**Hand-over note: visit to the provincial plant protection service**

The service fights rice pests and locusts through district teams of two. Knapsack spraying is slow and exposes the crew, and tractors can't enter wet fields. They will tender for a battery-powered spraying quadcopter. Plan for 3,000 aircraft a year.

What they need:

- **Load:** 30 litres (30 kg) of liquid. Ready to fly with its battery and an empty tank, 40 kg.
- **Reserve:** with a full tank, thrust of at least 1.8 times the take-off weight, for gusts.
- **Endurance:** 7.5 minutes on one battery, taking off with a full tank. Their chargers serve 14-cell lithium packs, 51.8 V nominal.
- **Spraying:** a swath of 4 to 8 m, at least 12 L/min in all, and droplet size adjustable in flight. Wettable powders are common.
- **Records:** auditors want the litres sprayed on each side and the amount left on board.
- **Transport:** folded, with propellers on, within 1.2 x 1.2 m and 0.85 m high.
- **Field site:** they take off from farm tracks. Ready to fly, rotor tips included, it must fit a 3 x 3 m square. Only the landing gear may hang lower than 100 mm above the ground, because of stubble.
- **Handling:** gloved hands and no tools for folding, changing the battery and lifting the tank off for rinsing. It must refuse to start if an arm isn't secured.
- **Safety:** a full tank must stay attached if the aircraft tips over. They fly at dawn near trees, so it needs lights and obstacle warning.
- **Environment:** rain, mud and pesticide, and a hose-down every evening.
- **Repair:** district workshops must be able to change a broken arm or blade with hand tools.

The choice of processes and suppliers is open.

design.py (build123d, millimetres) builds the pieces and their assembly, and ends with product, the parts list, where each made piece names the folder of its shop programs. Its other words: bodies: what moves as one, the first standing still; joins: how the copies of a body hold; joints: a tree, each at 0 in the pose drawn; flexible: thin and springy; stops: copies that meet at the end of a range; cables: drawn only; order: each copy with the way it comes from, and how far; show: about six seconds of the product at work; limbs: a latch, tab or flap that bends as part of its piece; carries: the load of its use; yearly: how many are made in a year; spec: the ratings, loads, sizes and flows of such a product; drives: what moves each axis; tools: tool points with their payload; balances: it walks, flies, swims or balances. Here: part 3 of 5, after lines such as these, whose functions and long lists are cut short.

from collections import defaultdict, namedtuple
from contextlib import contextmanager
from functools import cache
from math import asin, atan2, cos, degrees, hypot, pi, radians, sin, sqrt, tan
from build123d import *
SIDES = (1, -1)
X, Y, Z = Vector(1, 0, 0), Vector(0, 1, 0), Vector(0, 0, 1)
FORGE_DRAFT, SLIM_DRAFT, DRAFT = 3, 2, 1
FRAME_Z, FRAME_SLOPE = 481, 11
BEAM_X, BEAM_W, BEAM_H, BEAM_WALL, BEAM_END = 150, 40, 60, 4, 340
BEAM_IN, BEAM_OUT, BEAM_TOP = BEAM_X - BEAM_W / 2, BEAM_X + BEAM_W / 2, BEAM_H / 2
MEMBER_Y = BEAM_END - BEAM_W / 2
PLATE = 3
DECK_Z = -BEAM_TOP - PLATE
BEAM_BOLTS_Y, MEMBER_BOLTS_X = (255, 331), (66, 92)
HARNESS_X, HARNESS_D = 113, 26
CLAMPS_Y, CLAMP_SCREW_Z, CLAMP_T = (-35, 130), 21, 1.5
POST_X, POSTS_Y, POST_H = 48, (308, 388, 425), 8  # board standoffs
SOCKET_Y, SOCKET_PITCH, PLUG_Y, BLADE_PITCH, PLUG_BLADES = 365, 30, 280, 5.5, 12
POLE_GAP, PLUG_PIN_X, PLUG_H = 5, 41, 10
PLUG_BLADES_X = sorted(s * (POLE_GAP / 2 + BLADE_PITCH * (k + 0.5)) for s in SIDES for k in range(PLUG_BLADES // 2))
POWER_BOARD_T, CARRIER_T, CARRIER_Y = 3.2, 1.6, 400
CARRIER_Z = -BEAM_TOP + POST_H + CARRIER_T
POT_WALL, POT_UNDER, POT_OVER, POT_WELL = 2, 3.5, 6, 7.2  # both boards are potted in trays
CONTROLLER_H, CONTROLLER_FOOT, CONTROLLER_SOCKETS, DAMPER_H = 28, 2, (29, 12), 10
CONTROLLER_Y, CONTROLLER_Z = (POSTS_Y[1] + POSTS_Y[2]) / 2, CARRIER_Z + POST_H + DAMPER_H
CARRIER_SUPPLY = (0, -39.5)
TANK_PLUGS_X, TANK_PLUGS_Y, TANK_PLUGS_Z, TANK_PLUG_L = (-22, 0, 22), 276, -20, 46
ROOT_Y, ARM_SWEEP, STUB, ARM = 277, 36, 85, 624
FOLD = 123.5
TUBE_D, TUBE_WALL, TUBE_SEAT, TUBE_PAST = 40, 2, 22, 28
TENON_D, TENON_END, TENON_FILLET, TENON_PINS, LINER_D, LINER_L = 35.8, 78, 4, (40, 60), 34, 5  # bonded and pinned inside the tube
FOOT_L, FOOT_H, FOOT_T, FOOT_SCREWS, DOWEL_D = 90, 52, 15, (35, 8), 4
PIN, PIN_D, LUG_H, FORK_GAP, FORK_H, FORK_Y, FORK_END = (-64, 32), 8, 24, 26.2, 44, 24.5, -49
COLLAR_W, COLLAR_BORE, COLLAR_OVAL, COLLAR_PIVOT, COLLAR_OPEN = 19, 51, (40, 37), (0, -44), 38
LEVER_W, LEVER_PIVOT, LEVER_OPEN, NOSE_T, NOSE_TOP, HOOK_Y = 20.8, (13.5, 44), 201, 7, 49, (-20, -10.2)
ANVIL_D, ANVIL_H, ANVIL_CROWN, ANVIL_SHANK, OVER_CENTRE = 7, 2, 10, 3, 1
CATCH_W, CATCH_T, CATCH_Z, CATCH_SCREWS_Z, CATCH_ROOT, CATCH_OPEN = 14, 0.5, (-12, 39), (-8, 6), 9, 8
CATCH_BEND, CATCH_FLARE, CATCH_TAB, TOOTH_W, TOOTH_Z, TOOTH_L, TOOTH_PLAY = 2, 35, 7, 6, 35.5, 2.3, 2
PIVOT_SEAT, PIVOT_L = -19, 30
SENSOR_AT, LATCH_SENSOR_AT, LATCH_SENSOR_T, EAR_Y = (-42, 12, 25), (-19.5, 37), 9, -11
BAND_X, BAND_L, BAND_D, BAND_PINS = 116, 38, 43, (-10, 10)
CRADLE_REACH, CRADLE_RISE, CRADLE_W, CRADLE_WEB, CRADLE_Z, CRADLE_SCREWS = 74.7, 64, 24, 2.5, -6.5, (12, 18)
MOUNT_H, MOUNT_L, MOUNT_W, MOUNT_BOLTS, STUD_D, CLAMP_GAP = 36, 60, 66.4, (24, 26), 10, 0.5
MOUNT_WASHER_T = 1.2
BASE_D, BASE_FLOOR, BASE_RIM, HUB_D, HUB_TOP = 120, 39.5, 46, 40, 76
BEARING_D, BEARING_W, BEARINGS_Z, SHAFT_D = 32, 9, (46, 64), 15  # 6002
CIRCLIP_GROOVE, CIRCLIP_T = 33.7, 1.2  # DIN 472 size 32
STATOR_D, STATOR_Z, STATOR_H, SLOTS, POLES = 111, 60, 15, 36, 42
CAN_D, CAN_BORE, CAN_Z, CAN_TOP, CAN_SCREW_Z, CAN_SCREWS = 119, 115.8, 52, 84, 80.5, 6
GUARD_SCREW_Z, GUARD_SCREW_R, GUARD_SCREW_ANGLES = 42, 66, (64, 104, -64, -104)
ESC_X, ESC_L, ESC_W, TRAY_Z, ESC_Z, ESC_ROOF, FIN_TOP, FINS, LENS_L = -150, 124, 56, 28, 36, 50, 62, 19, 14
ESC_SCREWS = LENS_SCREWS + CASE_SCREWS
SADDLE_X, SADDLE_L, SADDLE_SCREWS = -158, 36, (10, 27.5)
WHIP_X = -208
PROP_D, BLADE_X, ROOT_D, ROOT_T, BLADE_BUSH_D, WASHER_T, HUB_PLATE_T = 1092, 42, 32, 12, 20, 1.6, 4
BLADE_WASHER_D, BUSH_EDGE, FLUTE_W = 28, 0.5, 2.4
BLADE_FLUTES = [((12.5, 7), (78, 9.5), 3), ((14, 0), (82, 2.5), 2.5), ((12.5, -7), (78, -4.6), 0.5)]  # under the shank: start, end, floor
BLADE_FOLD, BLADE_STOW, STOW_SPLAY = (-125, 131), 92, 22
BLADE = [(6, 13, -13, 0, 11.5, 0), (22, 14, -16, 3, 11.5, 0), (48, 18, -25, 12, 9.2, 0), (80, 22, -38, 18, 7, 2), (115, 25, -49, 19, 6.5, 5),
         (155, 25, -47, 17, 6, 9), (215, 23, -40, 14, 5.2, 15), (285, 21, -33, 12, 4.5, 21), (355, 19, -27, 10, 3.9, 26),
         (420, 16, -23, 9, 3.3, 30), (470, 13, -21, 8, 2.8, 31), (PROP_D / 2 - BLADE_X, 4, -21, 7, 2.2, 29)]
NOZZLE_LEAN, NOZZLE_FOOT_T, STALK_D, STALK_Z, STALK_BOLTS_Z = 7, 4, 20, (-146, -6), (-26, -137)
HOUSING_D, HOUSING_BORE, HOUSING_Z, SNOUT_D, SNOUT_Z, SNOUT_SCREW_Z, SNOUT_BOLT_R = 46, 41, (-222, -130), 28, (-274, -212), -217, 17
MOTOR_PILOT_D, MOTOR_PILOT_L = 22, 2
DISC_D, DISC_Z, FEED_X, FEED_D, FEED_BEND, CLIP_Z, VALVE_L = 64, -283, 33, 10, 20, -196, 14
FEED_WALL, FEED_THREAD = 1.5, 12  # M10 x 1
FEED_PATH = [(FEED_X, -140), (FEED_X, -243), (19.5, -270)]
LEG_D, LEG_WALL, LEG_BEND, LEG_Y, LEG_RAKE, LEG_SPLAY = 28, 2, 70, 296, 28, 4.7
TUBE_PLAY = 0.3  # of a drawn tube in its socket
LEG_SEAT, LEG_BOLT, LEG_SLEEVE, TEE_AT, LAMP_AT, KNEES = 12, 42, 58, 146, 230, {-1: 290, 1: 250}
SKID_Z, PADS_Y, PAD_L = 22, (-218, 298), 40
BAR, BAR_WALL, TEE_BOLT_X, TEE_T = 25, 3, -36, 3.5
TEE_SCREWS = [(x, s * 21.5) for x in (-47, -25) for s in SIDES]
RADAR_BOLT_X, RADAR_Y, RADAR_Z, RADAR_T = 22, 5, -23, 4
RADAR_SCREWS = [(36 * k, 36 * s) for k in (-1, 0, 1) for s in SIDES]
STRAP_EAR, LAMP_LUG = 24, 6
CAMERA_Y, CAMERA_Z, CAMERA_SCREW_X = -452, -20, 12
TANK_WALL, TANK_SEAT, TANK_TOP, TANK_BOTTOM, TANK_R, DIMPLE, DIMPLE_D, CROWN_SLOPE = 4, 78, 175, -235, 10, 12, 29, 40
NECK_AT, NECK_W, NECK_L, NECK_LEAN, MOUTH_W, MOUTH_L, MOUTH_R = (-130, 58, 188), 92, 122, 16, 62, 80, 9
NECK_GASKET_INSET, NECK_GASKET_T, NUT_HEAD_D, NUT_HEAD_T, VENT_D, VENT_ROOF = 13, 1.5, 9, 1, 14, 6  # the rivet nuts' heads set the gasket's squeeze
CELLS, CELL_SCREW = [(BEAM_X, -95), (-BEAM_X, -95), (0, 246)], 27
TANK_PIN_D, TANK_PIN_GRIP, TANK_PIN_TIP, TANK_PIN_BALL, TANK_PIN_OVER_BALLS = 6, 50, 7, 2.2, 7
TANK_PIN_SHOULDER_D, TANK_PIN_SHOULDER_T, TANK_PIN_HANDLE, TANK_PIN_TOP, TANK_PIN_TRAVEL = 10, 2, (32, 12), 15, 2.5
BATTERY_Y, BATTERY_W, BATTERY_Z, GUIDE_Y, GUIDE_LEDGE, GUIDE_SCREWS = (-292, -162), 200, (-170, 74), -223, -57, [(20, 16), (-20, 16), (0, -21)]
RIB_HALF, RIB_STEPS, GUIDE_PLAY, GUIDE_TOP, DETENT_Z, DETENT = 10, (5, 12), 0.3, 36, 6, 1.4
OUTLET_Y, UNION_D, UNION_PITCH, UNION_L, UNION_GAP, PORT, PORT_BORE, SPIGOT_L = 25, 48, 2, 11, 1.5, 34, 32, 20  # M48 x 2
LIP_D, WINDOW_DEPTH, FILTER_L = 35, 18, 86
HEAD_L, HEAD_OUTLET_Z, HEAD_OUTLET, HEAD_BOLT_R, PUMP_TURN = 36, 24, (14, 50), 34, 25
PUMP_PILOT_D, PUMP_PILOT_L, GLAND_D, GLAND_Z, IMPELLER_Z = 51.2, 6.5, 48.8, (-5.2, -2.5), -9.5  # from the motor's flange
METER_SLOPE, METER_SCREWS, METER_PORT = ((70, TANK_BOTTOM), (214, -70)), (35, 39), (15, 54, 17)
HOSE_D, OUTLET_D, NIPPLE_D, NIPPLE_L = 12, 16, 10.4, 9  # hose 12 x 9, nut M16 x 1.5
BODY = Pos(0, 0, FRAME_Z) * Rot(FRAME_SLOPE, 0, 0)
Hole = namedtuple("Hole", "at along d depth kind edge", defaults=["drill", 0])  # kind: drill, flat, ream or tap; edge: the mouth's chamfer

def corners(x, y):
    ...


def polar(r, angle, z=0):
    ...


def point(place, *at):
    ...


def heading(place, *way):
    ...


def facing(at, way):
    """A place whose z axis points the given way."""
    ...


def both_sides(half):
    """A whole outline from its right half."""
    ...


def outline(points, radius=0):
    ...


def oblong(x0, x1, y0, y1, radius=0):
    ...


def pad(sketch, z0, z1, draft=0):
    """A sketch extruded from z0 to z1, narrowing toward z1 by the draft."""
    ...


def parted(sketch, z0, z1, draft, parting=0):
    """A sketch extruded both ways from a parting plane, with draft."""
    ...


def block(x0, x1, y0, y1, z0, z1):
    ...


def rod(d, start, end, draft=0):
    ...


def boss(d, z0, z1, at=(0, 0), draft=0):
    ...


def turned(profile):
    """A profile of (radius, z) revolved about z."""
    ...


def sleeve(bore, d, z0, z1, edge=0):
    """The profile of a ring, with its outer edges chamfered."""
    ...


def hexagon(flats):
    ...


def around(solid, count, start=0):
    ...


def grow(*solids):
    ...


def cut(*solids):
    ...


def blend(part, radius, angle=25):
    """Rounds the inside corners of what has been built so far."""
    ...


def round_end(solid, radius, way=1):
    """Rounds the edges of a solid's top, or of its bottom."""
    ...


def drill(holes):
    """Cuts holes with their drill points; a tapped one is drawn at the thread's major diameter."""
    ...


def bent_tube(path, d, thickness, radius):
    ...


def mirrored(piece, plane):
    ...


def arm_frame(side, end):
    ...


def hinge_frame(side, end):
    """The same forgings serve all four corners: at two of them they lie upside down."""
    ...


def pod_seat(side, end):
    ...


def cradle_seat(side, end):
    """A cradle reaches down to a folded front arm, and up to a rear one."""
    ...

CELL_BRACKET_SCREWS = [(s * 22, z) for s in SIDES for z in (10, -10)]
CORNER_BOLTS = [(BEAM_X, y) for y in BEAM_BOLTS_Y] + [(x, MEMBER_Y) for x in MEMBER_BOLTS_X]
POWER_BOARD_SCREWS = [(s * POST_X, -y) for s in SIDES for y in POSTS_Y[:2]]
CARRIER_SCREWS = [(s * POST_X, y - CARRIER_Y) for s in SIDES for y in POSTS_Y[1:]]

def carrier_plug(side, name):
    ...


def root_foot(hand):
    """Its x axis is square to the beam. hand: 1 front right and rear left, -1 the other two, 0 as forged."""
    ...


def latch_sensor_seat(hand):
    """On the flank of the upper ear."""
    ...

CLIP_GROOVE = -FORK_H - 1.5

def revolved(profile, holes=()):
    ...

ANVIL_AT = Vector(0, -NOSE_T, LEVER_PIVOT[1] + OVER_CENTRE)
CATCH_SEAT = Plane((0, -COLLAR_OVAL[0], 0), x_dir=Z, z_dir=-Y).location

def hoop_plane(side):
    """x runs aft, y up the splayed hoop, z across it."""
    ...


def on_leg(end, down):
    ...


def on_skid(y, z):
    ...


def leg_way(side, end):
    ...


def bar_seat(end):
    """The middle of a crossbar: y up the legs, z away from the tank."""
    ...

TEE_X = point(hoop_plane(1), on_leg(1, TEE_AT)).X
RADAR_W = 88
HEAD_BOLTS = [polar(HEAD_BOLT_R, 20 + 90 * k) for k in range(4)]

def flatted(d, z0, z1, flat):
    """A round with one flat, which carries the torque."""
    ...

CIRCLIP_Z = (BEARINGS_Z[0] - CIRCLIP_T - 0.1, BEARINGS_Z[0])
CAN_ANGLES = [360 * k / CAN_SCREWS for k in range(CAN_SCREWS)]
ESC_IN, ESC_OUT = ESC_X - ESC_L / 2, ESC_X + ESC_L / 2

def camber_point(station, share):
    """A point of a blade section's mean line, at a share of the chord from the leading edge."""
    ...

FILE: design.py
def aerofoil(station):
    shares = [(1 - cos(pi * k / 10)) / 2 for k in range(11)]
    half = [station[4] * 1.2 * sqrt(s) * (1 - s) + 0.5 * s for s in shares]
    upper, lower = ([camber_point(station, s) + Z * h * way for s, h in zip(shares, half)] for way in SIDES)
    skins = [Edge.make_spline(p, [Z * half[1] * way, p[-1] - p[-2]], parameters=list(range(11)), scale=False) for p,
             way in zip((upper, lower), SIDES)]
    return Wire([*skins, Edge.make_line(lower[-1], upper[-1])])


@cache
def make_anticlockwise_blade():
    """Three narrow flutes
    keep the shank free of voids; they run along the load and end round."""
    r, half = ROOT_D / 2, ROOT_T / 2
    with BuildPart() as part:
        grow(Solid.make_loft([aerofoil(station) for station in BLADE]))
        grow(turned([(0, -half), (r - 0.3, -half), (r, 0), (r - 0.3, half), (0, half)]).rotate(Axis.Z, 180))
        grow(parted(oblong(-r - 0.2, 2 - r, -3, 3), -2.4, 2.4, 0.5))  # the gate's pad
        cut(turned(sleeve(0, BLADE_BUSH_D, -half, half, BUSH_EDGE)))
        for start, end, floor in BLADE_FLUTES:
            with BuildSketch(Plane.XY.offset(-ROOT_T)):
                SlotCenterPoint((Vector(start) + end) / 2, end, FLUTE_W)
            extrude(amount=ROOT_T + floor, taper=DRAFT, mode=Mode.SUBTRACT)
    return part.part


BLADE_BUSH = sleeve(PIN_D + 0.1, BLADE_BUSH_D, -ROOT_T / 2, ROOT_T / 2, BUSH_EDGE)


def make_blade_bush():
    """The blade is moulded round it, and grips its chamfers."""
    return revolved(BLADE_BUSH)


def make_clockwise_blade():
    return mirrored(make_anticlockwise_blade(), Plane.XZ)


# ---------------------------------------------------------------- nozzle

NOZZLE = Rot(0, -NOZZLE_LEAN, 0)  # sets the stalk upright under the canted motor
STALK_FOOT_HOLES = [Hole(point(NOZZLE, 0, 0, -36), heading(NOZZLE, Z), STALK_D + TUBE_PLAY, 36 + STALK_Z[1], "flat", 1),
                    *[Hole(point(NOZZLE, 0, s * 21, STALK_BOLTS_Z[0]), Y * -s, 12, 7, "flat") for s in SIDES],
                    Hole(point(NOZZLE, 0, 14, STALK_BOLTS_Z[0]), -Y, 4.5, 29),
                    Hole((0, 0, NOZZLE_FOOT_T), -Z, 12, 12), *[Hole((x, y, NOZZLE_FOOT_T), -Z, 5.5, 5) for x, y in corners(*MOUNT_BOLTS)]]


def make_stalk_foot(raw=False):
    with BuildPart() as part:
        grow(pad(oblong(-MOUNT_L / 2 - 1, MOUNT_L / 2 + 1, -MOUNT_W / 2, MOUNT_W / 2, 6), NOZZLE_FOOT_T, 0, FORGE_DRAFT))
        grow(NOZZLE * turned([(0, 6), (25, 6), (21.5, -14), (14, -36), (0, -36)]) & block(-40, 40, -40, 40, -50, 1))
        blend(part, 3)
        if not raw:
            drill(STALK_FOOT_HOLES)
    return part.part


NOZZLE_STALK_HOLES = [Hole((0, 11, z), -Y, 4.5, 22) for z in STALK_BOLTS_Z]


def make_nozzle_stalk():
    return revolved(sleeve(STALK_D - 4, STALK_D, *STALK_Z), NOZZLE_STALK_HOLES)


def make_stalk_boot():
    """Keeps spray out of the foot's bore: stretched 9% on the stalk, and its lip 7% on the foot."""
    return revolved([(STALK_D / 2 - 0.8, -36), (13.1, -36), (14.3, -32), (16.6, -32), (17, -41), (16, -46), (12, -50), (STALK_D / 2 - 0.8, -50)])


NOZZLE_HOUSING = [(HOUSING_BORE / 2, HOUSING_Z[0]), (HOUSING_D / 2, HOUSING_Z[0]), (HOUSING_D / 2, -148), (19, -144), (14, -144),
                  (14, HOUSING_Z[1] - 1), (13, HOUSING_Z[1]),
                  (STALK_D / 2 + 1, HOUSING_Z[1]), ((STALK_D + TUBE_PLAY) / 2, HOUSING_Z[1] - 1), ((STALK_D + TUBE_PLAY) / 2, STALK_Z[0]),
                  (8, STALK_Z[0]), (8, -152), (HOUSING_BORE / 2, -152)]
NOZZLE_HOUSING_HOLES = [Hole((0, 15, STALK_BOLTS_Z[1]), -Y, 4.5, 30), *[Hole((0, s * HOUSING_D / 2, SNOUT_SCREW_Z), Y * -s, 3.4, 4) for s in SIDES]]
SNOUT_SEAT = 15.99  # 16 M7, for a 688 bearing
NOZZLE_SNOUT = [(SNOUT_SEAT / 2 + 0.4, SNOUT_Z[0]), (SNOUT_D / 2 - 1, SNOUT_Z[0]), (SNOUT_D / 2, SNOUT_Z[0] + 1), (SNOUT_D / 2, HOUSING_Z[0] - 3),
                (HOUSING_D / 2, HOUSING_Z[0] - 3),
                (HOUSING_D / 2, HOUSING_Z[0]), (HOUSING_BORE / 2 - 0.03, HOUSING_Z[0]), (HOUSING_BORE / 2 - 0.03, SNOUT_Z[1] - 0.6),
                (HOUSING_BORE / 2 - 0.6, SNOUT_Z[1]),
                (MOTOR_PILOT_D / 2 + 0.4, SNOUT_Z[1]), (MOTOR_PILOT_D / 2, SNOUT_Z[1] - 0.4), (MOTOR_PILOT_D / 2, SNOUT_Z[1] - MOTOR_PILOT_L - 1),
                (7, SNOUT_Z[1] - MOTOR_PILOT_L - 1), (7, SNOUT_Z[0] + 5), (SNOUT_SEAT / 2, SNOUT_Z[0] + 5), (SNOUT_SEAT / 2, SNOUT_Z[0] + 0.4)]
NOZZLE_SNOUT_HOLES = [*[Hole((0, s * HOUSING_BORE / 2, SNOUT_SCREW_Z), Y * -s, 3, 7, "tap") for s in SIDES],
                      *[Hole((s * SNOUT_BOLT_R, 0, SNOUT_Z[1]), -Z, 3.4, 14) for s in SIDES]]


def make_nozzle_housing():
    return revolved(NOZZLE_HOUSING, NOZZLE_HOUSING_HOLES)


def make_nozzle_snout():
    return revolved(NOZZLE_SNOUT, NOZZLE_SNOUT_HOLES)


def make_spray_disc():
    """Radial ribs fling the liquid off the rim as droplets."""
    with BuildPart() as part:
        grow(boss(DISC_D, 0, 2.5, draft=DRAFT), boss(14, 2.5, 8, draft=DRAFT))
        grow(*around(pad(oblong(20, DISC_D / 2 - 1, -0.8, 0.8), 2.5, 7, DRAFT), 30))
        cut(flatted(8, 2.5, 8, 3.3), boss(4.3, 0, 3))
    return part.part


def make_feed_pipe():
    with BuildPart() as part:
        add(bent_tube(FEED_PATH, FEED_D, FEED_WALL, FEED_BEND))
    return part.part


def make_pipe_clip():
    """A rubber band with an eye, which holds the feed pipe against the housing."""
    with BuildPart() as part:
        with BuildSketch():
            Circle(HOUSING_D / 2 + 2.5)
            with Locations((FEED_X - 3, 0)):
                SlotOverall(22, FEED_D + 5)
            Circle(HOUSING_D / 2 - 1.2, mode=Mode.SUBTRACT)
            with Locations((FEED_X, 0)):
                Circle(FEED_D / 2 - 0.3, mode=Mode.SUBTRACT)
        extrude(amount=12, both=True)
    return part.part


# ---------------------------------------------------------------- bought units

def unit(*solids, less=()):
    with BuildPart() as part:
        grow(*solids)
        if less:
            cut(*less)
    return part.part


def make_arm_tube(side, end):
    # Rolled from prepreg over a glass ply, which insulates it from the tenon; ground, drilled and its cut edges sealed by a tube maker.
    pod = pod_seat(side, end)
    holes = [rod(3, X * (BAND_X + x), (BAND_X + x, side * end * 25, 0)) for x in BAND_PINS]
    holes += [*[rod(3.1, X * x, (x, -side * end * 25, 0)) for x in TENON_PINS], pod * boss(STUD_D + 0.1, -25, 25),
              pod * pad(oblong(SADDLE_X - 14, SADDLE_X + 14, -11.5, 11.5, 5), 5, 25)]
    return unit(Plane.YZ * turned(sleeve(TUBE_D - 2 * TUBE_WALL, TUBE_D - 0.1, TUBE_SEAT, ARM + TUBE_PAST, 0.5)),
                less=holes + [pod * boss(5, -25, 0, (WHIP_X, 0))] * (end > 0))


def make_stator_core():
    z0, z1, r = STATOR_Z, STATOR_Z + STATOR_H, STATOR_D / 2
    tooth = pad(outline([(38, -1.6), (r - 2.5, -1.6), (r - 1.5, -3.8), (r - 0.15, -3.8), (r - 0.15, 3.8), (r - 1.5, 3.8), (r - 2.5, 1.6), (38, 1.6)]),
                z0, z1)
    return unit(turned(sleeve(HUB_D + 0.04, 46, z0, z1)), turned(sleeve(71, 79, z0, z1)), *around(block(22, 37, -1.5, 1.5, z0, z1), 6),
                *around(tooth, SLOTS))


def make_stator_winding():
    z0, z1 = STATOR_Z, STATOR_Z + STATOR_H
    coil = Plane.YZ * pad(outline(both_sides([(1.5, z0 - 3.5), (3.3, z0 - 1), (3.3, z1 + 1), (1.5, z1 + 3.5)])).cut(oblong(-1.6, 1.6, z0, z1)).face(),
                          40.5, 51)
    return unit(*around(coil, SLOTS), turned(sleeve(83, 93, z0 - 5, z0 - 3)))


def make_magnet_ring():
    return unit(turned(sleeve(STATOR_D + 0.8, CAN_BORE - 0.06, STATOR_Z - 1, STATOR_Z + STATOR_H + 1)),
                less=around(block(50, 57.3, -0.5, 0.5, 50, 80), POLES))


def make_controller_module():
    """The motor controller's power board: transistors against the case's roof, five terminals and a signal plug below."""
    return unit(block(ESC_IN + 5, ESC_OUT - 5, -23, 23, 42, 44),
                *[block(x - 5, x + 5, s * 6, s * 18, 44, ESC_ROOF - 2.5) for x in range(ESC_X - 30, ESC_X + 50, 15) for s in SIDES],
                *[boss(7, 33.5, 42, (ESC_OUT - 16, y)) for y in (-11, 0, 11)], *[boss(9, 36, 42, (SADDLE_X + 7, s * 6.5)) for s in SIDES],
                block(SADDLE_X - 11, SADDLE_X - 3, -6, 6, 36, 42), *[rod(10, (ESC_IN + 7, y, 37.2), (ESC_IN + 32, y, 37.2)) for y in (-12, 0, 12)])


def make_arm_sensor():
    return unit(pad(oblong(-7, 7, -9, 10, 2), 0, 6), less=[boss(3.3, 0, 6, (0, 4))])


def make_latch_sensor():
    """One head looks at the lever's hook and one at the collar; it closes only when both are home."""
    return unit(pad(oblong(-8, 8, -12, 12, 2), 0, LATCH_SENSOR_T), less=[boss(3.3, 0, LATCH_SENSOR_T)])


def make_anvil():
    crown = Pos(0, 0, ANVIL_H - ANVIL_CROWN) * Solid.make_sphere(ANVIL_CROWN)
    return unit(crown & boss(ANVIL_D, 0, ANVIL_H + 1), turned(shank(ANVIL_SHANK, 6) + [(0, 0)]))


def make_whip_antenna():
    return unit(rod(TUBE_D + 5, X * -7, X * 7), turned([(0, -18), (7, -18), (6, -34), (4.5, -36), (4.5, -56), (6, -58), (6, -68), (5, -72),
                                                        (4.5, -186), (3, -190), (0, -190)]),
                less=[rod(TUBE_D - 0.1, X * -9, X * 9)])


def make_position_antenna():
    return unit(turned([(0, -10), (4, -10), (4, 0), (16, 0), (14, 48), (12, 51), (0, 51)]))


def make_nozzle_motor():
    z = SNOUT_Z[1]
    return unit(boss(40, z, z + 48), boss(MOTOR_PILOT_D - 0.03, z - MOTOR_PILOT_L, z),
                less=[boss(8.1, z - MOTOR_PILOT_L, z + 30), *[boss(3, z, z + 9, (s * SNOUT_BOLT_R, 0)) for s in SIDES]])


def make_nozzle_motor_shaft():
    return unit(boss(8, DISC_Z + 8, SNOUT_Z[1] + 30), flatted(7.95, DISC_Z + 2.5, DISC_Z + 8, 3.27), less=[boss(4, DISC_Z, DISC_Z + 13)])


def make_anti_drip_valve():
    """Opens at 0.2 bar; the full tank's head is 0.04."""
    return revolved([(4, 0), (FEED_D / 2, 0), (FEED_D / 2, -FEED_D), (5.3, -FEED_D), (5.3, -18), (8, -18), (8, -3), (7, -2), (7, 3), (9, 4),
                     (9, VALVE_L + 19), (HOSE_D / 2 + 0.1, VALVE_L + 19),
                     (HOSE_D / 2 + 0.1, VALVE_L), (4, VALVE_L)])


def make_pump_motor():
    r, (z0, z1) = PUMP_PILOT_D / 2, GLAND_Z
    pilot = [(3.05, -PUMP_PILOT_L), (r, -PUMP_PILOT_L), (r, z0), (GLAND_D / 2, z0), (GLAND_D / 2, z1), (r, z1), (r, 0)]
    return unit(turned([*pilot, (40, 0), (40, 7), (27, 8), (27, 42), (24, 45), (0, 45), (0, 25), (3.05, 25)]),
                *around(block(26, 30, -1, 1, 14, 40), 16), less=[boss(4, 0, 9, at) for at in HEAD_BOLTS])


PUMP_THREAD_Z = (IMPELLER_Z - 3.8, IMPELLER_Z - 9)


def make_pump_motor_shaft():
    return unit(boss(6, IMPELLER_Z + 2.5, 25), flatted(4.9, PUMP_THREAD_Z[0], IMPELLER_Z + 2.5, 1.95), boss(3, *PUMP_THREAD_Z))


def make_hose_nut():
    r, throat = OUTLET_D / 2, HOSE_D / 2 + 0.2
    return unit(turned([(r, -8), (r + 2.5, -8), (r + 2.5, NIPPLE_L), (throat, NIPPLE_L), (throat, 4), (r - 0.8, 2), (r, 2)]),
                *around(block(r + 2, r + 3.3, -1, 1, -8, NIPPLE_L), 12))


def make_flow_meter():
    x, y, z = METER_PORT
    panels = [oblong(-9, 9, -25, 25, 2), *[outline([(s * 16, -25), (s * 26, -25), (s * 39, -10), (s * 39, 10), (s * 26, 25), (s * 16, 25)], 2)
                                           for s in SIDES]]
    return unit(pad(oblong(-48, 48, -33, 33, 6), 1, 30, 3), *[pad(panel, 30, 31) for panel in panels],
                *[boss(14, 1, 28, at, 3) for at in corners(45, 27)],
                *[pad(oblong(a - 5, a + 5, b * 0.7, b * 1.13, 2), 1, 4) for a, b in corners(*METER_SCREWS)],
                *[Pos(s * x, 0, z) * (Plane.XZ * pad(hexagon(23), 6 - y, y - 6)) for s in SIDES],
                *[rod(d, (s * x, short - y, z), (s * x, y - short, z)) for s in SIDES for d, short in ((22, 2.5), (14, 0))],
                less=[*[boss(4.4, 0, 5, at) for at in corners(*METER_SCREWS)], *[rod(9, (s * x, -y, z), (s * x, y, z)) for s in SIDES]])


def make_grommet(hole):
    """The wall's face lies at z = 0."""
    r, t = hole / 2, BEAM_WALL
    return revolved([(r - 2, 1.5), (r + 1.5, 1.5), (r + 2, 0), (r, 0), (r, -t), (r + 1, -t), (r - 0.5, -t - 2), (r - 2, -t - 2)])


def make_cable_clamp():
    """Holds the leads flat on a beam, clear of the tank, which must hang free on its load cells. z points away from the beam."""
    t, room, end = CLAMP_T, 9.6, -47
    strap = outline([(5, 0), (5, t), (-3.2, t), (-3.2, room + t), (end - t, room + t), (end - t, 0), (end, 0), (end, room), (-3.2 - t, room),
                     (-3.2 - t, 0)])
    return unit(Plane.YZ * pad(strap, -6, 6), less=[boss(3.4, 0, t)])


def make_umbrella_valve():
    return revolved([(0, -1.5), (2, -1.3), (4.7, -0.4), (4.7, 0), (1.2, 0), (1.2, 2.5), (1.7, 3), (0.8, 4.5), (0, 4.5)])


def make_sealed_rivet_nut():
    r = NUT_HEAD_D / 2  # drawn without the bulge that setting raises behind the wall
    return revolved([(0, -13), (3, -13), (3, 0), (r, 0), (r, NUT_HEAD_T), (2, NUT_HEAD_T), (2, -11), (0, -11)])


def make_fill_screen():
    w, length = MOUTH_W / 2, MOUTH_L / 2
    return unit(pad(oblong(-w - 3, w + 3, -length - 3, length + 3, MOUTH_R + 3), 3, 4.5),
                pad(oblong(0.3 - w, w - 0.3, 0.3 - length, length - 0.3, MOUTH_R), 3, -40, 6),
                less=[pad(oblong(1 - w, w - 1, 1 - length, length - 1, MOUTH_R - 0.7), 4.5, -39, 6)])


def make_outlet_filter():
    return unit(turned([(0, 0), (16.3, 0), (16.3, 3), (11, 3), (11, FILTER_L - 4), (15.55, FILTER_L - 4), (15.55, FILTER_L), (10, FILTER_L), (10, 2),
                        (0, 2)]),
                less=around(block(8, 12, -2.5, 2.5, 12, FILTER_L - 12), 8))


def make_load_cell():
    top = TANK_SEAT + DIMPLE - BEAM_TOP
    return unit(pad(oblong(-17, 17, -33, 33, 5), 0, 4), pad(oblong(-17, 17, -20, 20, 3), 4, 30), pad(oblong(-22, 22, -22, 22, 3), 30, 38),
                boss(28, 38, 39), boss(16, 39, top - 10), turned(sleeve(0, 24, top - 10, top, 2)),
                less=[*[boss(4.5, 0, 4, (0, s * CELL_SCREW)) for s in SIDES], *[block(s * 18, s * 22, -5, 5, 30, 38) for s in SIDES]])


def make_tank_pin():
    """With its T handle, and locked: both balls are out. The shoulder's underside lies at z = 0."""
    r = TANK_PIN_BALL / 2
    with BuildPart() as part:
        with BuildSketch(Plane.XY.offset(TANK_PIN_SHOULDER_T)):
            SlotOverall(*TANK_PIN_HANDLE)
        extrude(amount=TANK_PIN_TOP - TANK_PIN_SHOULDER_T)
        fillet(part.edges().filter_by(Plane.XY), 1.5)
        cut(boss(TANK_PIN_D + 0.3, TANK_PIN_TOP - TANK_PIN_TRAVEL - 2.2, TANK_PIN_TOP))
        grow(boss(TANK_PIN_SHOULDER_D, 0, TANK_PIN_SHOULDER_T), turned(shank(TANK_PIN_D, TANK_PIN_GRIP + TANK_PIN_TIP) + [(0, 0)]),
             *around(Pos(TANK_PIN_OVER_BALLS / 2 - r, 0, -TANK_PIN_GRIP - r) * Solid.make_sphere(r), 2))
    return part.part


def make_tank_pin_button():
    return unit(round_end(boss(TANK_PIN_D, TANK_PIN_TOP - 2, TANK_PIN_TOP + TANK_PIN_TRAVEL + 1), 0.6))


BOARD_TOP = DECK_Z - POST_H


def plug_blades(z, play=0):
    """The contact blades, and the two guide pins that enter before them."""
    pin = turned([(0, 0), (3 + play, 0), (3 + play, 19), (1 + play, 24), (0, 24)])
    return [*[block(x - 0.75 - 2 * play, x + 0.75 + 2 * play, -PLUG_Y - 5 - 2 * play, -PLUG_Y + 5 + 2 * play, z, z + 16) for x in PLUG_BLADES_X],
            *[Pos(s * PLUG_PIN_X, -PLUG_Y, z) * pin for s in SIDES]]


def make_battery():
    """Its sprung contacts float in their slots. Four fingers hold it under the guides' upper rails; their 45 degree flanks let go at 50 N."""
    (y0, y1), (z0, z1), half, (low, high) = BATTERY_Y, BATTERY_Z, BATTERY_W / 2, RIB_STEPS
    ceiling, seam = BOARD_TOP + PLUG_H + 2, z1 - 36

    def on_rib(a, points, x0, x1):
        return Plane.YZ * pad(outline([(GUIDE_Y + y, z) for y, z in points]), a * (half + x0), a * (half + x1))

    with BuildPart() as part:
        grow(pad(oblong(-half, half, y0, y1, 10), z0, z1))
        chamfer(part.edges().group_by(Axis.Z)[-1] + part.edges().group_by(Axis.Z)[0], 3)
        cut(block(-half, half, y0, y1, seam, seam + 1).cut(pad(oblong(1 - half, half - 1, y0 + 1, y1 - 1, 9), z0, z1)))
        for a in SIDES:
            grow(on_rib(a, both_sides([(4, z0 + 4), (RIB_HALF, z0 + 20), (RIB_HALF, GUIDE_LEDGE)]), 0, low),
                 on_rib(a, both_sides([(RIB_HALF, GUIDE_LEDGE), (RIB_HALF, 35)]), 0, high))
        for a, b in corners(1, 1):
            back, face = b * (RIB_HALF - 2.6), b * RIB_HALF
            cut(on_rib(a, [(back - b * 1.6, 30), (back - b * 1.6, -3), (face, -3), (face, -2), (back, -2), (back, 30)], 0, high),
                on_rib(a, [(back, -3), (face, -3), (face, 30), (back, 30)], 0, 3))
            grow(on_rib(a, [(face, -2), (face + b * DETENT, 4), (face + b * DETENT, DETENT_Z - 1), (face, DETENT_Z - 1 + DETENT)], 3, high))
        cut(block(-55, 55, y0, y0 + 12, z1 - 32, z1), block(-55, 55, y0 + 12, y0 + 34, z1 - 32, z1 - 8))  # handhold
        cut(*[boss(10, z1 - 1.5, z1, (s * 55, y1 - 54)) for s in SIDES])
        cut(Pos(78, y0 + 16) * turned(sleeve(11, 14, z1 - 1, z1)), *[block(x, x + 2, y0 + 11, y0 + 21, z1 - 1, z1) for x in range(-88, -66, 6)])  # switch, gauge
        cut(block(-62, 62, y0, y0 + 34, z0, ceiling), *plug_blades(ceiling, 0.3))
    return part.part


def make_battery_connector():
    return unit(pad(oblong(-46, 46, -PLUG_Y - 9, -PLUG_Y + 9, 3), 0, PLUG_H), *plug_blades(PLUG_H))


def make_power_socket():
    return unit(boss(22, 0, 14), block(-2, 2, 10, 12.5, 0, 14), less=[boss(6.2, 8, 14, (s * 5, 0)) for s in SIDES])


def make_nozzle_socket():
    return unit(boss(15, 0, 16), less=[boss(11, 9, 16).cut(block(-1, 1, 4, 6, 9, 16))])


def make_tank_socket():
    return unit(pad(hexagon(15), 0, 4), boss(11, 4, 12), boss(12, -14, 0))


def make_tank_plug():
    return unit(turned([(6, -6), (7.5, -6), (7.5, -18), (6.5, -19), (6.5, -36), (3.5, -TANK_PLUG_L), (0, -TANK_PLUG_L), (0, -14), (6, -14)]))


def make_damper():
    return unit(boss(10, 0, DAMPER_H), boss(3, -5, 0), less=[boss(3, DAMPER_H - 5, DAMPER_H)])


CONTROLLER_SCREWS = [(x, y + CARRIER_Y - CONTROLLER_Y) for x, y in CARRIER_SCREWS]


def make_flight_controller():
    top = CONTROLLER_H - 6
    return unit(pad(oblong(-38, 38, -26, 26, 5), 0, top, 2), pad(oblong(-POST_X - 6, POST_X + 6, -24, 24, 5), 0, CONTROLLER_FOOT),
                *[block(x - 1, x + 1, -20, 20, top, top + 2) for x in range(-18, 19, 6)],
                *[boss(6, top, CONTROLLER_H, (s * CONTROLLER_SOCKETS[0], k * CONTROLLER_SOCKETS[1])) for s in SIDES for k in (-1, 0, 1)],
                *[rod(9, (s * CONTROLLER_SOCKETS[0], 20, 14), (s * CONTROLLER_SOCKETS[0], 30, 14)) for s in SIDES],
                less=[boss(3.4, 0, CONTROLLER_FOOT, at) for at in CONTROLLER_SCREWS])


def make_radar():
    return unit(pad(oblong(-RADAR_W / 2, RADAR_W / 2, -42, 42, 6), 0, -14),
                turned([(0, -14), (40, -14), (40, -27), (37, -28), (37, -113), (33, -117), (0, -117)]),
                *around(block(36, 43, -4, 4, -30, -14), 4), less=[boss(4, -10, 0, at) for at in RADAR_SCREWS])


def make_camera():
    return unit(Plane.XZ * pad(oblong(-21, 21, -27, 0, 6), -11, 20),
                less=[rod(14, (0, -20, -13.5), (0, -17, -13.5), 30), *[boss(3, -7, 0, (s * CAMERA_SCREW_X, 0)) for s in SIDES]])


LAMP_LEDS = [(s * 11.5, 14.5 * k) for s in SIDES for k in range(-2, 3)]


def make_lamp():
    """z points forward from the lug's hole."""
    return unit(pad(oblong(-25, 25, -47, 47, 5), 18, 34), block(-LAMP_LUG / 2, LAMP_LUG / 2, -6, 6, -5, 18),
                *[block(x - 1, x + 1, -12, 42, 13, 18) for x in (-21, -16, 16, 21)],
                less=[pad(oblong(-20, 20, -41, 41, 2), 31, 33), pad(oblong(-19, 19, -40, 40, 2), 33, 34), rod(4.4, X * -5, X * 5)])


def make_lamp_reflector():
    return unit(pad(oblong(-20, 20, -41, 41, 2), 32, 33), less=[boss(11, 32, 33, at) for at in LAMP_LEDS])


def make_lamp_lenses():
    return unit(pad(oblong(-20, 20, -41, 41, 2), 31, 32),
                *[Pos(*at) * turned([(0, 32), (5.5, 32), (5.5, 33.5), (3, 35.5), (0, 36)]) for at in LAMP_LEDS])


# ---------------------------------------------------------------- standard parts

CAP_HEAD = {3: (5.5, 2.5), 4: (7, 3), 5: (8.5, 4), 6: (10, 5)}  # head, key
NUT = {3: (5.5, 2.4, 4), 4: (7, 3.2, 5), 5: (8, 4.7, 6.2), 6: (10, 5.2, 7)}  # flats, hexagon, height


def shank(d, length):
    return [(0, -length), (0.38 * d, -length), (d / 2, 0.12 * d - length), (d / 2, 0)]


def make_cap_screw(d, length):
    head, key = CAP_HEAD[d]
    return unit(turned(shank(d, length) + [(head / 2, 0), (head / 2, 0.9 * d), (0.45 * head, d), (0, d)]), less=[pad(hexagon(key), 0.45 * d, d)])


def make_button_screw(d, length):
    return unit(turned(shank(d, length) + [(0.95 * d, 0), (0.95 * d, 0.08 * d), (0.86 * d, 0.22 * d), (0.42 * d, 0.55 * d), (0, 0.55 * d)]),
                less=[pad(hexagon(d / 2 + 0.5), 0.15 * d, d)])


def make_tapping_screw(d, length):
    return unit(turned([(0, -length), (0.1 * d, -length), (d / 2, 0.8 * d - length), (d / 2, 0), (0.95 * d, 0), (0.95 * d, 0.48 * d),
                        (0.62 * d, 0.83 * d), (0, 0.83 * d)]),
                less=around(block(0, 0.45 * d, -0.35, 0.35, 0.35 * d, d), 4))


def make_lock_nut(d):
    flats, high, total = NUT[d]
    return unit(pad(hexagon(flats), 0, high), boss(0.94 * flats, high, total, draft=15), less=[boss(d, 0, total)])


def make_thin_nut():
    return unit(pad(hexagon(13), 0, 4), less=[boss(8, 0, 4)])


def make_shoulder_screw(length):
    return unit(boss(13, 0, 5.5), boss(7.98, -length, 0), boss(4.58, -length - 2.6, -length), boss(6, -length - 11, -length - 2.6),
                less=[pad(hexagon(4), 2.2, 5.5)])


def make_set_screw():
    return unit(turned(shank(5, 10) + [(0, 0)]), less=[pad(hexagon(2.5), -3.1, 0)])


def make_grooved_pin():
    return revolved([(0, -5), (1.3, -5), (1.52, -4), (1.52, 0), (2.6, 0), (2.3, 1), (1.2, 1.8), (0, 1.95)])

def make_bore_circlip():
    r = CIRCLIP_GROOVE / 2
    with BuildPart() as part:
        with BuildSketch():
            Circle(r)
            with Locations((0, -0.6)):
                Circle(r - 2.6, mode=Mode.SUBTRACT)
            with PolarLocations(r, 2, -112, 88):
                Rectangle(10.8, 8)
            Circle(r, mode=Mode.INTERSECT)
            Rectangle(6.6, 2 * r, align=(Align.CENTER, Align.MAX), mode=Mode.SUBTRACT)
            with PolarLocations(r - 2.9, 2, -114.5, 98):
                Circle(1.25, mode=Mode.SUBTRACT)
        extrude(amount=CIRCLIP_T)
    return part.part


def make_standoff():
    return unit(pad(hexagon(5.5), 0, POST_H), boss(3, -6, 0), less=[boss(3, 2, POST_H)])


def make_ring(bore, d, thickness):
    """A washer or a bearing ring."""
    return revolved(sleeve(bore, d, 0, thickness))


def make_flanged_bush():
    return revolved([(4.01, -9), (4.6, -9), (5, -8.2), (5, 0), (7.5, 0), (7.5, 1), (4.01, 1)])


def make_e_clip():
    return unit(boss(12, 0, 0.7), less=[boss(6, 0, 0.7), block(0, 7, -2.6, 2.6, 0, 0.7)])


def make_o_ring(bore, cord):
    with BuildPart() as part:
        Torus((bore + cord) / 2, cord / 2)
    return part.part


# ---------------------------------------------------------------- putting it together

places, bodies = defaultdict(list), defaultdict(list)
order, joins, joints, limbs, stops, drives, cables = [], [], [], [], [], [], []
benches = [order]
FLIP = Rot(180, 0, 0)
BEAMS = {1: "Right side beam-1", -1: "Left side beam-1"}
ARMS = {"front right": (1, -1), "front left": (-1, -1), "rear right": (1, 1), "rear left": (-1, 1)}
PARKED = {"front right": (286, -7, (-36, 12)), "front left": (65, 6, (-2, -21)), "rear right": (248, -5, (-4, 4)),
          "rear left": (68, 7, (-6, 10))}  # rotor, teeter, blades


def also(name, body, place):
    """One more copy in the last step."""
    places[name].append(place)
    copy = f"{name}-{len(places[name])}"
    bodies[body].append(copy)
    benches[-1][-1]["put"].append(copy)
    return copy


def fit(name, body, place, way=Z, travel=40):
    """A step that brings one copy in from a direction of its own frame."""
    benches[-1].append({"put": [], "from": heading(place, way), "travel": travel})
    return also(name, body, place)


def fit_all(name, body, spots, way=Z, travel=40):
    return [fit(name, body, spots[0], way, travel), *[also(name, body, place) for place in spots[1:]]]


def bolt(d, length, grip, body, spots):
    fit_all(f"Cap screw M{d}x{length}", body, spots, travel=length + 2)
    fit_all(f"Lock nut M{d}", body, [place * Pos(0, 0, -grip) * FLIP for place in spots], travel=length - grip + 1)


@contextmanager
def group(name, way, travel=None):
    """What is built aside, and then put in as one."""
    benches.append([])
    yield
    order.append({"group": name, "steps": benches.pop()})
    benches[-1].append({"put": [f"@{name}"], **({"from": way, "travel": travel} if travel else {"path": way})})


def hinge(name, on, place, axis=Z, **more):
    joints.append({"name": name, "type": "hinge", "on": on, "moves": name, "at": place.position, "axis": heading(place, axis), **more})
    return name


def join(how, first, *others):
    joins.extend([first, other, how] for other in others)


def pod_frame(side, end):
    return arm_frame(side, end) * pod_seat(side, end)


def end_frame(end):
    return BODY * Rot(0, 0, 180 * (end < 0))


def foot_frame(side):
    return pod_frame(side, 1) * Pos(0, 0, -MOUNT_H - NOZZLE_FOOT_T)


def strap_frame(side):
    return BODY * hoop_plane(side) * Pos(on_leg(-1, LAMP_AT)) * Rot(0, 0, -LEG_RAKE)


def lamp_frame(side):
    return strap_frame(side) * Pos(-STRAP_EAR, 0, 0) * Rot(0, 0, LEG_RAKE - FRAME_SLOPE) * Rot(0, -90, 0)


MANIFOLD = BODY * Pos(0, OUTLET_Y, TANK_BOTTOM - SPIGOT_L - UNION_GAP - PORT)
RADAR = Pos((BODY * bar_seat(-1)).position)
CARRIER_TOP = BODY * Pos(0, CARRIER_Y, CARRIER_Z)
TANK_SOCKETS = [BODY * Pos(x, TANK_PLUGS_Y, TANK_PLUGS_Z) for x in TANK_PLUGS_X]
UP = heading(BODY, Z)


def pump_frame(side):
    outlet = Vector(0, cos(radians(PUMP_TURN)), sin(radians(PUMP_TURN)))
    return MANIFOLD * Plane(X * side * (PORT + UNION_GAP), x_dir=outlet.cross(X * side), z_dir=X * side).location


def build_frame():
    for side, name in ((1, "Right"), (-1, "Left")):
        with group(f"{name.lower()} beam", X * side, 30):
            fit(f"{name} side beam", "frame", BODY * Pos(side * BEAM_X, 0, 0))
            for end in SIDES:
                at = hinge_frame(side, end)
                foot = at * root_foot(-side * end)
                with group(f"{name.lower()} {'rear' if end > 0 else 'front'} root", heading(foot, X), 40):
                    root = fit("Left hinge root" if side == end else "Right hinge root", "frame", at, X)
                    join("press", root, *fit_all("Dowel", "frame", [foot * facing((6.5, s * FOOT_SCREWS[0], 0), -X) for s in SIDES], travel=12))
                fit_all("Cap screw M6x12", "frame", [foot * facing((-BEAM_WALL, y, z), -X) for y, z in corners(*FOOT_SCREWS)], travel=55)
                join("press", root, *[fit("Flanged bush", "frame", at * facing((*PIN, s * LUG_H / 2), Z * s), travel=12) for s in SIDES])
                x, y, z = SENSOR_AT
                sensor = at * Pos(x, y, -side * end * z) * Rot(0, 180 * (side == end), 0)
                join("glue", fit("Mouth liner", "frame", at * facing((0, 0, 0), -X), -Z, 10), root)
                fit("Arm sensor", "frame", sensor)
                fit("Button screw M3x10", "frame", sensor * Pos(0, 4, 6))
                sensor = at * latch_sensor_seat(-side * end)
                fit("Latch sensor", "frame", sensor, travel=15)
                fit("Cap screw M3x14", "frame", sensor * Pos(0, 0, LATCH_SENSOR_T), travel=16)
        if side > 0:
            members = fit_all("End member", "frame", [end_frame(end) * Pos(0, MEMBER_Y, 0) for end in SIDES], -X)
    for end in SIDES:
        at = end_frame(end)
        spots = both_sides(CORNER_BOLTS)
        for (x, _), crush in zip(spots, fit_all("Crush sleeve", "frame", [at * Pos(x, y, BEAM_TOP) for x, y in spots], travel=60)):
            join("glue", crush, BEAMS[end * x // BEAM_X] if abs(x) == BEAM_X else members[end < 0])  # which keeps spray out of the hole
        fit_all("Gusset", "frame", [at * Pos(0, 0, BEAM_TOP), at * Pos(0, 0, BEAM_TOP + PLATE) * Rot(0, 180, 0)])
        fit("Deck", "frame", at * Pos(0, 0, DECK_Z), -Z)
        for s in SIDES:
            fit("Beam grommet", "frame", at * facing((s * BEAM_IN, ROOT_Y, 0), X * -s), travel=8)
            fit_all("Member grommet", "frame", [at * facing((x * HARNESS_X, MEMBER_Y + s * BEAM_W / 2, 0), Y * s) for x in SIDES], travel=8)
        bolt(6, 75, -2 * DECK_Z, "frame", [at * Pos(s * x, MEMBER_Y, -DECK_Z) for s in SIDES for x in MEMBER_BOLTS_X])


def build_landing_gear():
    for side, name in ((1, "right"), (-1, "left")):
        plane = BODY * hoop_plane(side)
        with group(f"{name} hoop", -UP, 40):
            fit("Landing hoop", "frame", plane)
            for end in SIDES:
                hand = -side * end
                fit("Right leg socket" if hand > 0 else "Left leg socket", "frame", end_frame(-end) * Pos(hand * BEAM_X, -LEG_Y, DECK_Z),
                    -leg_way(hand, -1), 60)
            bolt(5, 45, 38, "frame", [plane * facing(on_leg(end, LEG_BOLT) + Z * 19 * side, Z * side) for end in SIDES])
            fit_all("Skid pad", "frame", [plane * Pos(on_skid(y, SKID_Z)) * Rot(0, 0, -FRAME_SLOPE) * Rot(0, 90, 0) for y in PADS_Y], -Y)
            bolt(4, 45, 37, "frame", [plane * facing(on_skid(y, SKID_Z) + Z * 18.5 * side, Z * side) for y in PADS_Y])
        fit_all("Cap screw M6x75", "frame", [BODY * Pos(side * BEAM_X, end * y, -DECK_Z) for end in SIDES for y in BEAM_BOLTS_Y], travel=80)
        strap, lamp = strap_frame(side), lamp_frame(side)
        fit("Lamp strap", "frame", strap)
        fit("Lamp", "frame", lamp)
        also("Lamp reflector", "frame", lamp)
        also("Lamp lenses", "frame", lamp)
        fit("Lamp strap", "frame", strap * FLIP)
        bolt(4, 20, LAMP_LUG + 8, "frame", [strap * facing((s * STRAP_EAR, 0, side * (LAMP_LUG / 2 + 4)), Z * side) for s in SIDES])
    for end in SIDES:
        bar = BODY * bar_seat(end)
        for name, s in (("Left tee half", 1), ("Right tee half", -1)):
            fit(name, "frame", bar * Pos(s * TEE_X, 0, 0) * Rot(0, 180, 0))
        fit("Crossbar", "frame", bar)
        for name, s in (("Right tee half", 1), ("Left tee half", -1)):
            fit(name, "frame", bar * Pos(s * TEE_X, 0, 0))
        bolt(3, 14, 9, "frame", [bar * Pos(s * (TEE_X + x), y, 4.5) for s in SIDES for x, y in TEE_SCREWS])
        bolt(4, 45, 36, "frame", [bar * Pos(s * TEE_X, 0, 18) for s in SIDES])
        bolt(4, 40, BAR + 2 * TEE_T, "frame", [bar * Pos(s * (TEE_X + TEE_BOLT_X), 0, BAR / 2 + TEE_T) for s in SIDES])
    with group("radar", [heading(bar, Z) * 10.5, heading(bar, Y) * -40]):
        fit("Radar", "frame", RADAR * Pos(0, RADAR_Y, RADAR_Z))
        fit("Radar bracket", "frame", RADAR)
        fit_all("Cap screw M4x10", "frame", [RADAR * Pos(x, RADAR_Y + y, RADAR_Z + RADAR_T) for x, y in RADAR_SCREWS])
    bolt(4, 35, BAR + RADAR_T, "frame", [bar * Pos(s * RADAR_BOLT_X, 0, BAR / 2 + RADAR_T) for s in SIDES])


def pot(name, board_copy, place):
    tray, compound = fit(f"{name} tray", "frame", place, -Z), fit(f"{name} potting", "frame", place)
    benches[-1][-1] = {"put": [compound], "in_place": "poured"}
    join("glue", compound, tray, board_copy)


def build_fittings():
    for side, end in ARMS.values():
        seat = BODY * cradle_seat(side, end)
        fit("Cradle", "frame", seat, X)
        fit_all("Cap screw M4x10", "frame", [seat * facing((4.1, y, z), X) for y, z in corners(*CRADLE_SCREWS)], travel=15)
    bracket = BODY * Pos(0, BEAM_END - BEAM_W, 0)
    fit("Cell bracket", "frame", bracket, -Y)
    fit_all("Cap screw M4x10", "frame", [bracket * facing((x, -6, z), -Y) for x, z in CELL_BRACKET_SCREWS])
    fit_all("Tank socket", "frame", TANK_SOCKETS[::2], travel=16)
    also("Meter socket", "frame", TANK_SOCKETS[1])
    for x, y in CELLS:
        cell = BODY * Pos(x, y, BEAM_TOP) * Rot(0, 0, 0 if x else 90)
        fit("Load cell", "frame", cell)
        fit_all("Cap screw M4x10", "frame", [cell * Pos(0, s * CELL_SCREW, 4) for s in SIDES])
    for side in SIDES:
        clamps = [BODY * Plane((side * BEAM_IN, y, CLAMP_SCREW_Z), x_dir=Y * -side, z_dir=X * -side).location for y in CLAMPS_Y]
        fit_all("Cable clamp", "frame", clamps)
        fit_all("Button screw M3x6", "frame", [place * Pos(0, 0, CLAMP_T) for place in clamps])
        guide = BODY * Plane((side * BEAM_IN, GUIDE_Y, 0), x_dir=Y * -side, z_dir=X * -side).location
        fit("Battery guide", "frame", guide)
        fit_all("Button screw M4x8", "frame", [guide * Pos(*at, 3) for at in GUIDE_SCREWS])
    fit_all("Standoff", "frame", [BODY * Pos(x, y, DECK_Z) * FLIP for x, y in POWER_BOARD_SCREWS])
    under = BODY * Pos(0, 0, BOARD_TOP - POWER_BOARD_T)
    with group("distribution board", [UP * -40, heading(BODY, Y) * -250]):
        power = fit("Distribution board", "frame", under)
        join("solder", power, fit("Battery connector", "frame", BODY * Pos(0, 0, BOARD_TOP)),
             *fit_all("Power socket", "frame", [BODY * Pos(k * SOCKET_PITCH, -SOCKET_Y, BOARD_TOP) for k in range(-2, 3)]))
        pot("Power", power, under)
    fit_all("Button screw M3x10", "frame", [under * Pos(x, y, -POT_WALL) * FLIP for x, y in POWER_BOARD_SCREWS])
    fit_all("Standoff", "frame", [BODY * Pos(x, CARRIER_Y + y, -BEAM_TOP) for x, y in CARRIER_SCREWS])
    under = CARRIER_TOP * Pos(0, 0, -CARRIER_T)
    with group("carrier board", UP, 70):
        carrier = fit("Carrier board", "frame", under)
        join("solder", carrier, fit("Power socket", "frame", CARRIER_TOP * Pos(*CARRIER_SUPPLY)),
             *fit_all("Nozzle socket", "frame", [CARRIER_TOP * Pos(*carrier_plug(s, "nozzle")) for s in SIDES]))
        pot("Carrier", carrier, under)
    fit_all("Standoff", "frame", [CARRIER_TOP * Pos(x, y, 0) for x, y in CARRIER_SCREWS])
    fit_all("Damper", "frame", [CARRIER_TOP * Pos(x, y, POST_H) for x, y in CARRIER_SCREWS])
    controller = BODY * Pos(0, CONTROLLER_Y, CONTROLLER_Z)
    fit("Flight controller", "frame", controller)
    fit_all("Button screw M3x6", "frame", [controller * Pos(*at, CONTROLLER_FOOT) for at in CONTROLLER_SCREWS])


def build_motor(arm, pod, name):
    rotor = hinge(f"{name} rotor", arm, pod)
    spun = pod * Rot(0, 0, PARKED[name][0])
    base, rings = fit("Motor base", arm, pod), []
    for z in reversed(BEARINGS_Z):
        if rings:
            fit("Outer spacer", arm, pod * Pos(0, 0, z + BEARING_W), -Z)
            fit("Inner spacer", rotor, pod * Pos(0, 0, z + BEARING_W), -Z)
        join("press", fit("Motor bearing outer ring", arm, pod * Pos(0, 0, z), -Z), base)
        rings.append(also("Motor bearing inner ring", rotor, pod * Pos(0, 0, z)))
    join("snap", fit("Bore circlip", arm, pod * Pos(0, 0, CIRCLIP_Z[0] + 0.05), -Z), base)
    stator = fit("Stator core", arm, pod)
    also("Stator winding", arm, pod)
    join("glue", stator, base)  # retaining compound: 0.4 MPa at peak torque
    with group(f"{name} bell", heading(pod, Z), 50):
        cap, shaft, can = fit("Rotor cap", rotor, spun), fit("Motor shaft", rotor, spun, travel=50), fit("Rotor can", rotor, spun, -Z)
        magnets = fit("Magnet ring", rotor, spun, -Z)
        for a in CAN_ANGLES:
            fit("Button screw M3x6", rotor, spun * facing(polar(CAN_D / 2, a, CAN_SCREW_Z), polar(1, a)), travel=10)
    join("press", shaft, cap, *rings)
    join("glue", magnets, can)
    fit("Shaft washer", rotor, pod * Pos(0, 0, BEARINGS_Z[0]) * FLIP)
    fit("Cap screw M6x12", rotor, pod * Pos(0, 0, BEARINGS_Z[0] - WASHER_T) * FLIP)
    drives.append({"joint": rotor, "by": [stator, magnets], "rated": 7.4, "peak": 14, "speed": 4900 * 6, "brake": False})


def build_controller(arm, pod, tube, end):
    fit("Controller tray", arm, pod, travel=70)
    join("clamp", fit("Tray strap", arm, pod * Pos(SADDLE_X, 0, 0) * FLIP), tube)
    fit_all("Tapping screw 3.5x16", arm, [pod * Pos(SADDLE_X + x, y, -4.5) * FLIP for x, y in corners(*SADDLE_SCREWS)])
    with group(f"{arm} controller", heading(pod, Z), 30):
        case = fit("Controller case", arm, pod)
        join("glue", case, fit("Controller module", arm, pod, -Z))
        if end > 0:
            join("glue", case, fit("Controller bumper", arm, pod * Pos(ESC_IN + 7.5, 0, FIN_TOP)))
    fit("Controller lens", arm, pod)
    fit_all("Tapping screw 2.9x13", arm, [pod * Pos(x, y, ESC_Z + 4) for x, y in ESC_SCREWS])


def build_nozzle(arm, at, name):
    disc = hinge(f"{name} disc", arm, at)
    with group(f"{name} nozzle", heading(at, -Z), 40):
        snout = fit("Nozzle snout", arm, at)
        motor, shaft = fit("Nozzle motor", arm, at, travel=80), also("Nozzle motor shaft", disc, at)
        fit_all("Cap screw M3x20", arm, [at * Pos(s * SNOUT_BOLT_R, 0, HOUSING_Z[0] - 3) * FLIP for s in SIDES], travel=25)
        join("press", fit("Nozzle bearing outer ring", arm, at * Pos(0, 0, SNOUT_Z[0]), -Z), snout)
        join("press", also("Nozzle bearing inner ring", disc, at * Pos(0, 0, SNOUT_Z[0])), shaft)
        housing = fit("Nozzle housing", arm, at, travel=70)
        for s in SIDES:
            fit("Button screw M3x8", arm, at * facing((0, s * HOUSING_D / 2, SNOUT_SCREW_Z), Y * s))
        clip = fit("Pipe clip", arm, at * Pos(0, 0, CLIP_Z), travel=85)
        pipe = fit("Feed pipe", arm, at * Plane.XZ.location, -Y, 150)
        join("press", clip, housing, pipe)
        fit("Anti-drip valve", arm, at * Pos(FEED_X, 0, FEED_PATH[0][1]))
        fit("Spray disc", disc, at * Pos(0, 0, DISC_Z), -Z)
        fit("Cap screw M4x10", disc, at * Pos(0, 0, DISC_Z) * FLIP)
        stalk = fit("Nozzle stalk", arm, at)
        bolt(4, 35, 28, arm, [at * facing((0, 14, STALK_BOLTS_Z[1]), Y)])
        join("press", fit("Stalk boot", arm, at, travel=50), stalk)
    bolt(4, 35, 28, arm, [at * facing((0, 14, STALK_BOLTS_Z[0]), Y)])
    drives.append({"joint": disc, "by": [motor, shaft], "rated": 0.3, "peak": 0.5, "speed": 15000 * 6, "brake": False})


def stowed(name):
    """Both blades laid back along the arm; those of a front arm point a little outward, clear of the rear hinge."""
    (side, end), (turn, tip, folds) = ARMS[name], PARKED[name]
    return {f"{name} teeter": -tip, f"{name} blade 1": BLADE_STOW - folds[0], f"{name} blade 2": -BLADE_STOW - folds[1],
            f"{name} rotor": 90 + side * STOW_SPLAY * (end < 0) - turn}


def unlocked(name):
    return {f"{name} latch": 60, f"{name} lock": COLLAR_OPEN}


def build_arm(name, side, end):
    at, turned_over, pod = arm_frame(side, end), hinge_frame(side, end), pod_frame(side, end)
    arm, lock, latch = f"{name} arm", f"{name} lock", f"{name} latch"
    with group(arm, heading(at, X), 90):
        tube = fit(f"{name.capitalize()} arm tube", arm, at)
        band = fit("Arm band", arm, turned_over * Pos(BAND_X, 0, 0) * Rot(0, 90, 0), -Z, 150)
        join("press", tube, *fit_all("Grooved pin", arm, [turned_over * facing((BAND_X + x, -BAND_D / 2, 0), -Y) for x in BAND_PINS]))
        with group(f"{name} socket", heading(at, -X), 70):
            socket = fit("Arm socket", arm, turned_over)
            join("glue", fit("Tube seat", arm, at * facing((0, 0, 0), X), travel=70), socket)
        join("glue", tube, socket, band)
        join("press", socket, *fit_all("Grooved pin", arm, [turned_over * facing((x, TUBE_D / 2, 0), Y) for x in TENON_PINS]))
        join("glue", fit("Mouth liner", arm, at * facing((0, 0, 0), X), -Z, 10), socket)
        if end > 0:
            join("clamp", fit("Whip antenna", arm, pod * Pos(WHIP_X, 0, 0), X, 250), tube)
        fit("Mount half", arm, pod)
        fit("Mount half", arm, pod * FLIP)
        fit_all("Mount sleeve", arm, [pod * Pos(x, y, MOUNT_H) for x, y in corners(*MOUNT_BOLTS)], travel=75)
        with group(f"{name} motor", heading(pod, Z), 30):
            build_motor(arm, pod, name)
        seats = [pod * Pos(x, y, -MOUNT_H) * FLIP for x, y in corners(*MOUNT_BOLTS)]
        if end > 0:
            with group(f"{name} stalk", heading(pod, -Z), 30):
                fit("Stalk foot", arm, foot_frame(side))
        else:
            fit_all("Mount washer", arm, seats)
        fit_all("Cap screw M5x90", arm, [seat * Pos(0, 0, NOZZLE_FOOT_T if end > 0 else MOUNT_WASHER_T) for seat in seats], travel=95)
        build_controller(arm, pod, tube, end)
        fit("Motor guard", arm, pod, -Z, 140)
        for a in GUARD_SCREW_ANGLES:
            fit("Cap screw M4x12", arm, pod * facing(polar(GUARD_SCREW_R, a, GUARD_SCREW_Z), polar(1, a)), travel=25)
        if end > 0:
            build_nozzle(arm, foot_frame(side) * NOZZLE, name)
    pin = at * Pos(PIN[0], -side * end * PIN[1], FORK_H / 2)
    fit("Hinge pin", arm, pin, travel=55)
    fit("E-clip", arm, pin * Pos(0, 0, CLIP_GROOVE + 0.05), -X, 10)
    upright = at * Rot(0, 0, 180 * (side == end))
    out = -side * end
    collar = fit("Lock collar", lock, upright, -Y)
    anvil = fit("Anvil", lock, upright * facing(ANVIL_AT, -Y), travel=10)
    join("press", anvil, collar)
    fit("Shoulder screw 8x30", "frame", upright * facing((out * (PIVOT_SEAT + PIVOT_L), *COLLAR_PIVOT), X * out), travel=45)
    fit("Nylon washer", "frame", upright * facing((-out * LEVER_W / 2, *LEVER_PIVOT), X * -out), -Z, 30)
    lever = fit("Latch lever", latch, upright)
    washer = fit("Wave washer", "frame", upright * facing((out * (LEVER_W / 2 + 0.05), *LEVER_PIVOT), X * out), travel=10)
    fit("Shoulder screw 8x30", "frame", upright * facing((out * (PIVOT_SEAT + PIVOT_L), *LEVER_PIVOT), X * out), travel=45)
    setting = fit("Set screw", latch, upright * facing((0, -NOSE_T - ANVIL_H - 10, LEVER_PIVOT[1]), -Y), travel=12)
    leaf = upright * CATCH_SEAT
    catch = fit("Safety catch", lock, leaf, travel=10)
    fit_all("Button screw M3x6", lock, [leaf * Pos(z, 0, CATCH_T) for z in CATCH_SCREWS_Z], travel=10)
    limbs.append({"name": f"{name} catch", "of": catch, "box": [[CATCH_ROOT, -CATCH_W, -1], [CATCH_Z[1] + 2 * CATCH_TAB, CATCH_W, CATCH_TAB]],
                  "at": point(leaf, CATCH_ROOT, 0, 0), "axis": heading(leaf, -Y), "range": [0, CATCH_OPEN]})
    hinge(latch, "frame", upright * Pos(0, *LEVER_PIVOT), -X, range=[0, LEVER_OPEN], after={f"{name} catch": CATCH_OPEN}, holds_by=[washer, lever])
    hinge(lock, "frame", upright * Pos(0, *COLLAR_PIVOT), X, range=[0, COLLAR_OPEN], after={latch: 60}, holds_by=[setting, anvil])
    stops.append({"joint": latch, "at": 0, "between": [lever, collar]})
    front = name.replace("rear", "front")
    first = {**stowed(front), **unlocked(front), f"{front} arm": FOLD} if end > 0 else {}
    # At the end of the fold the band is squeezed through the cradle's mouth; the jaw springs open as well
    hinge(arm, "frame", turned_over * Pos(*PIN), range=[0, FOLD], after={**stowed(name), **first, **unlocked(name)}, holds_by=[collar, socket])
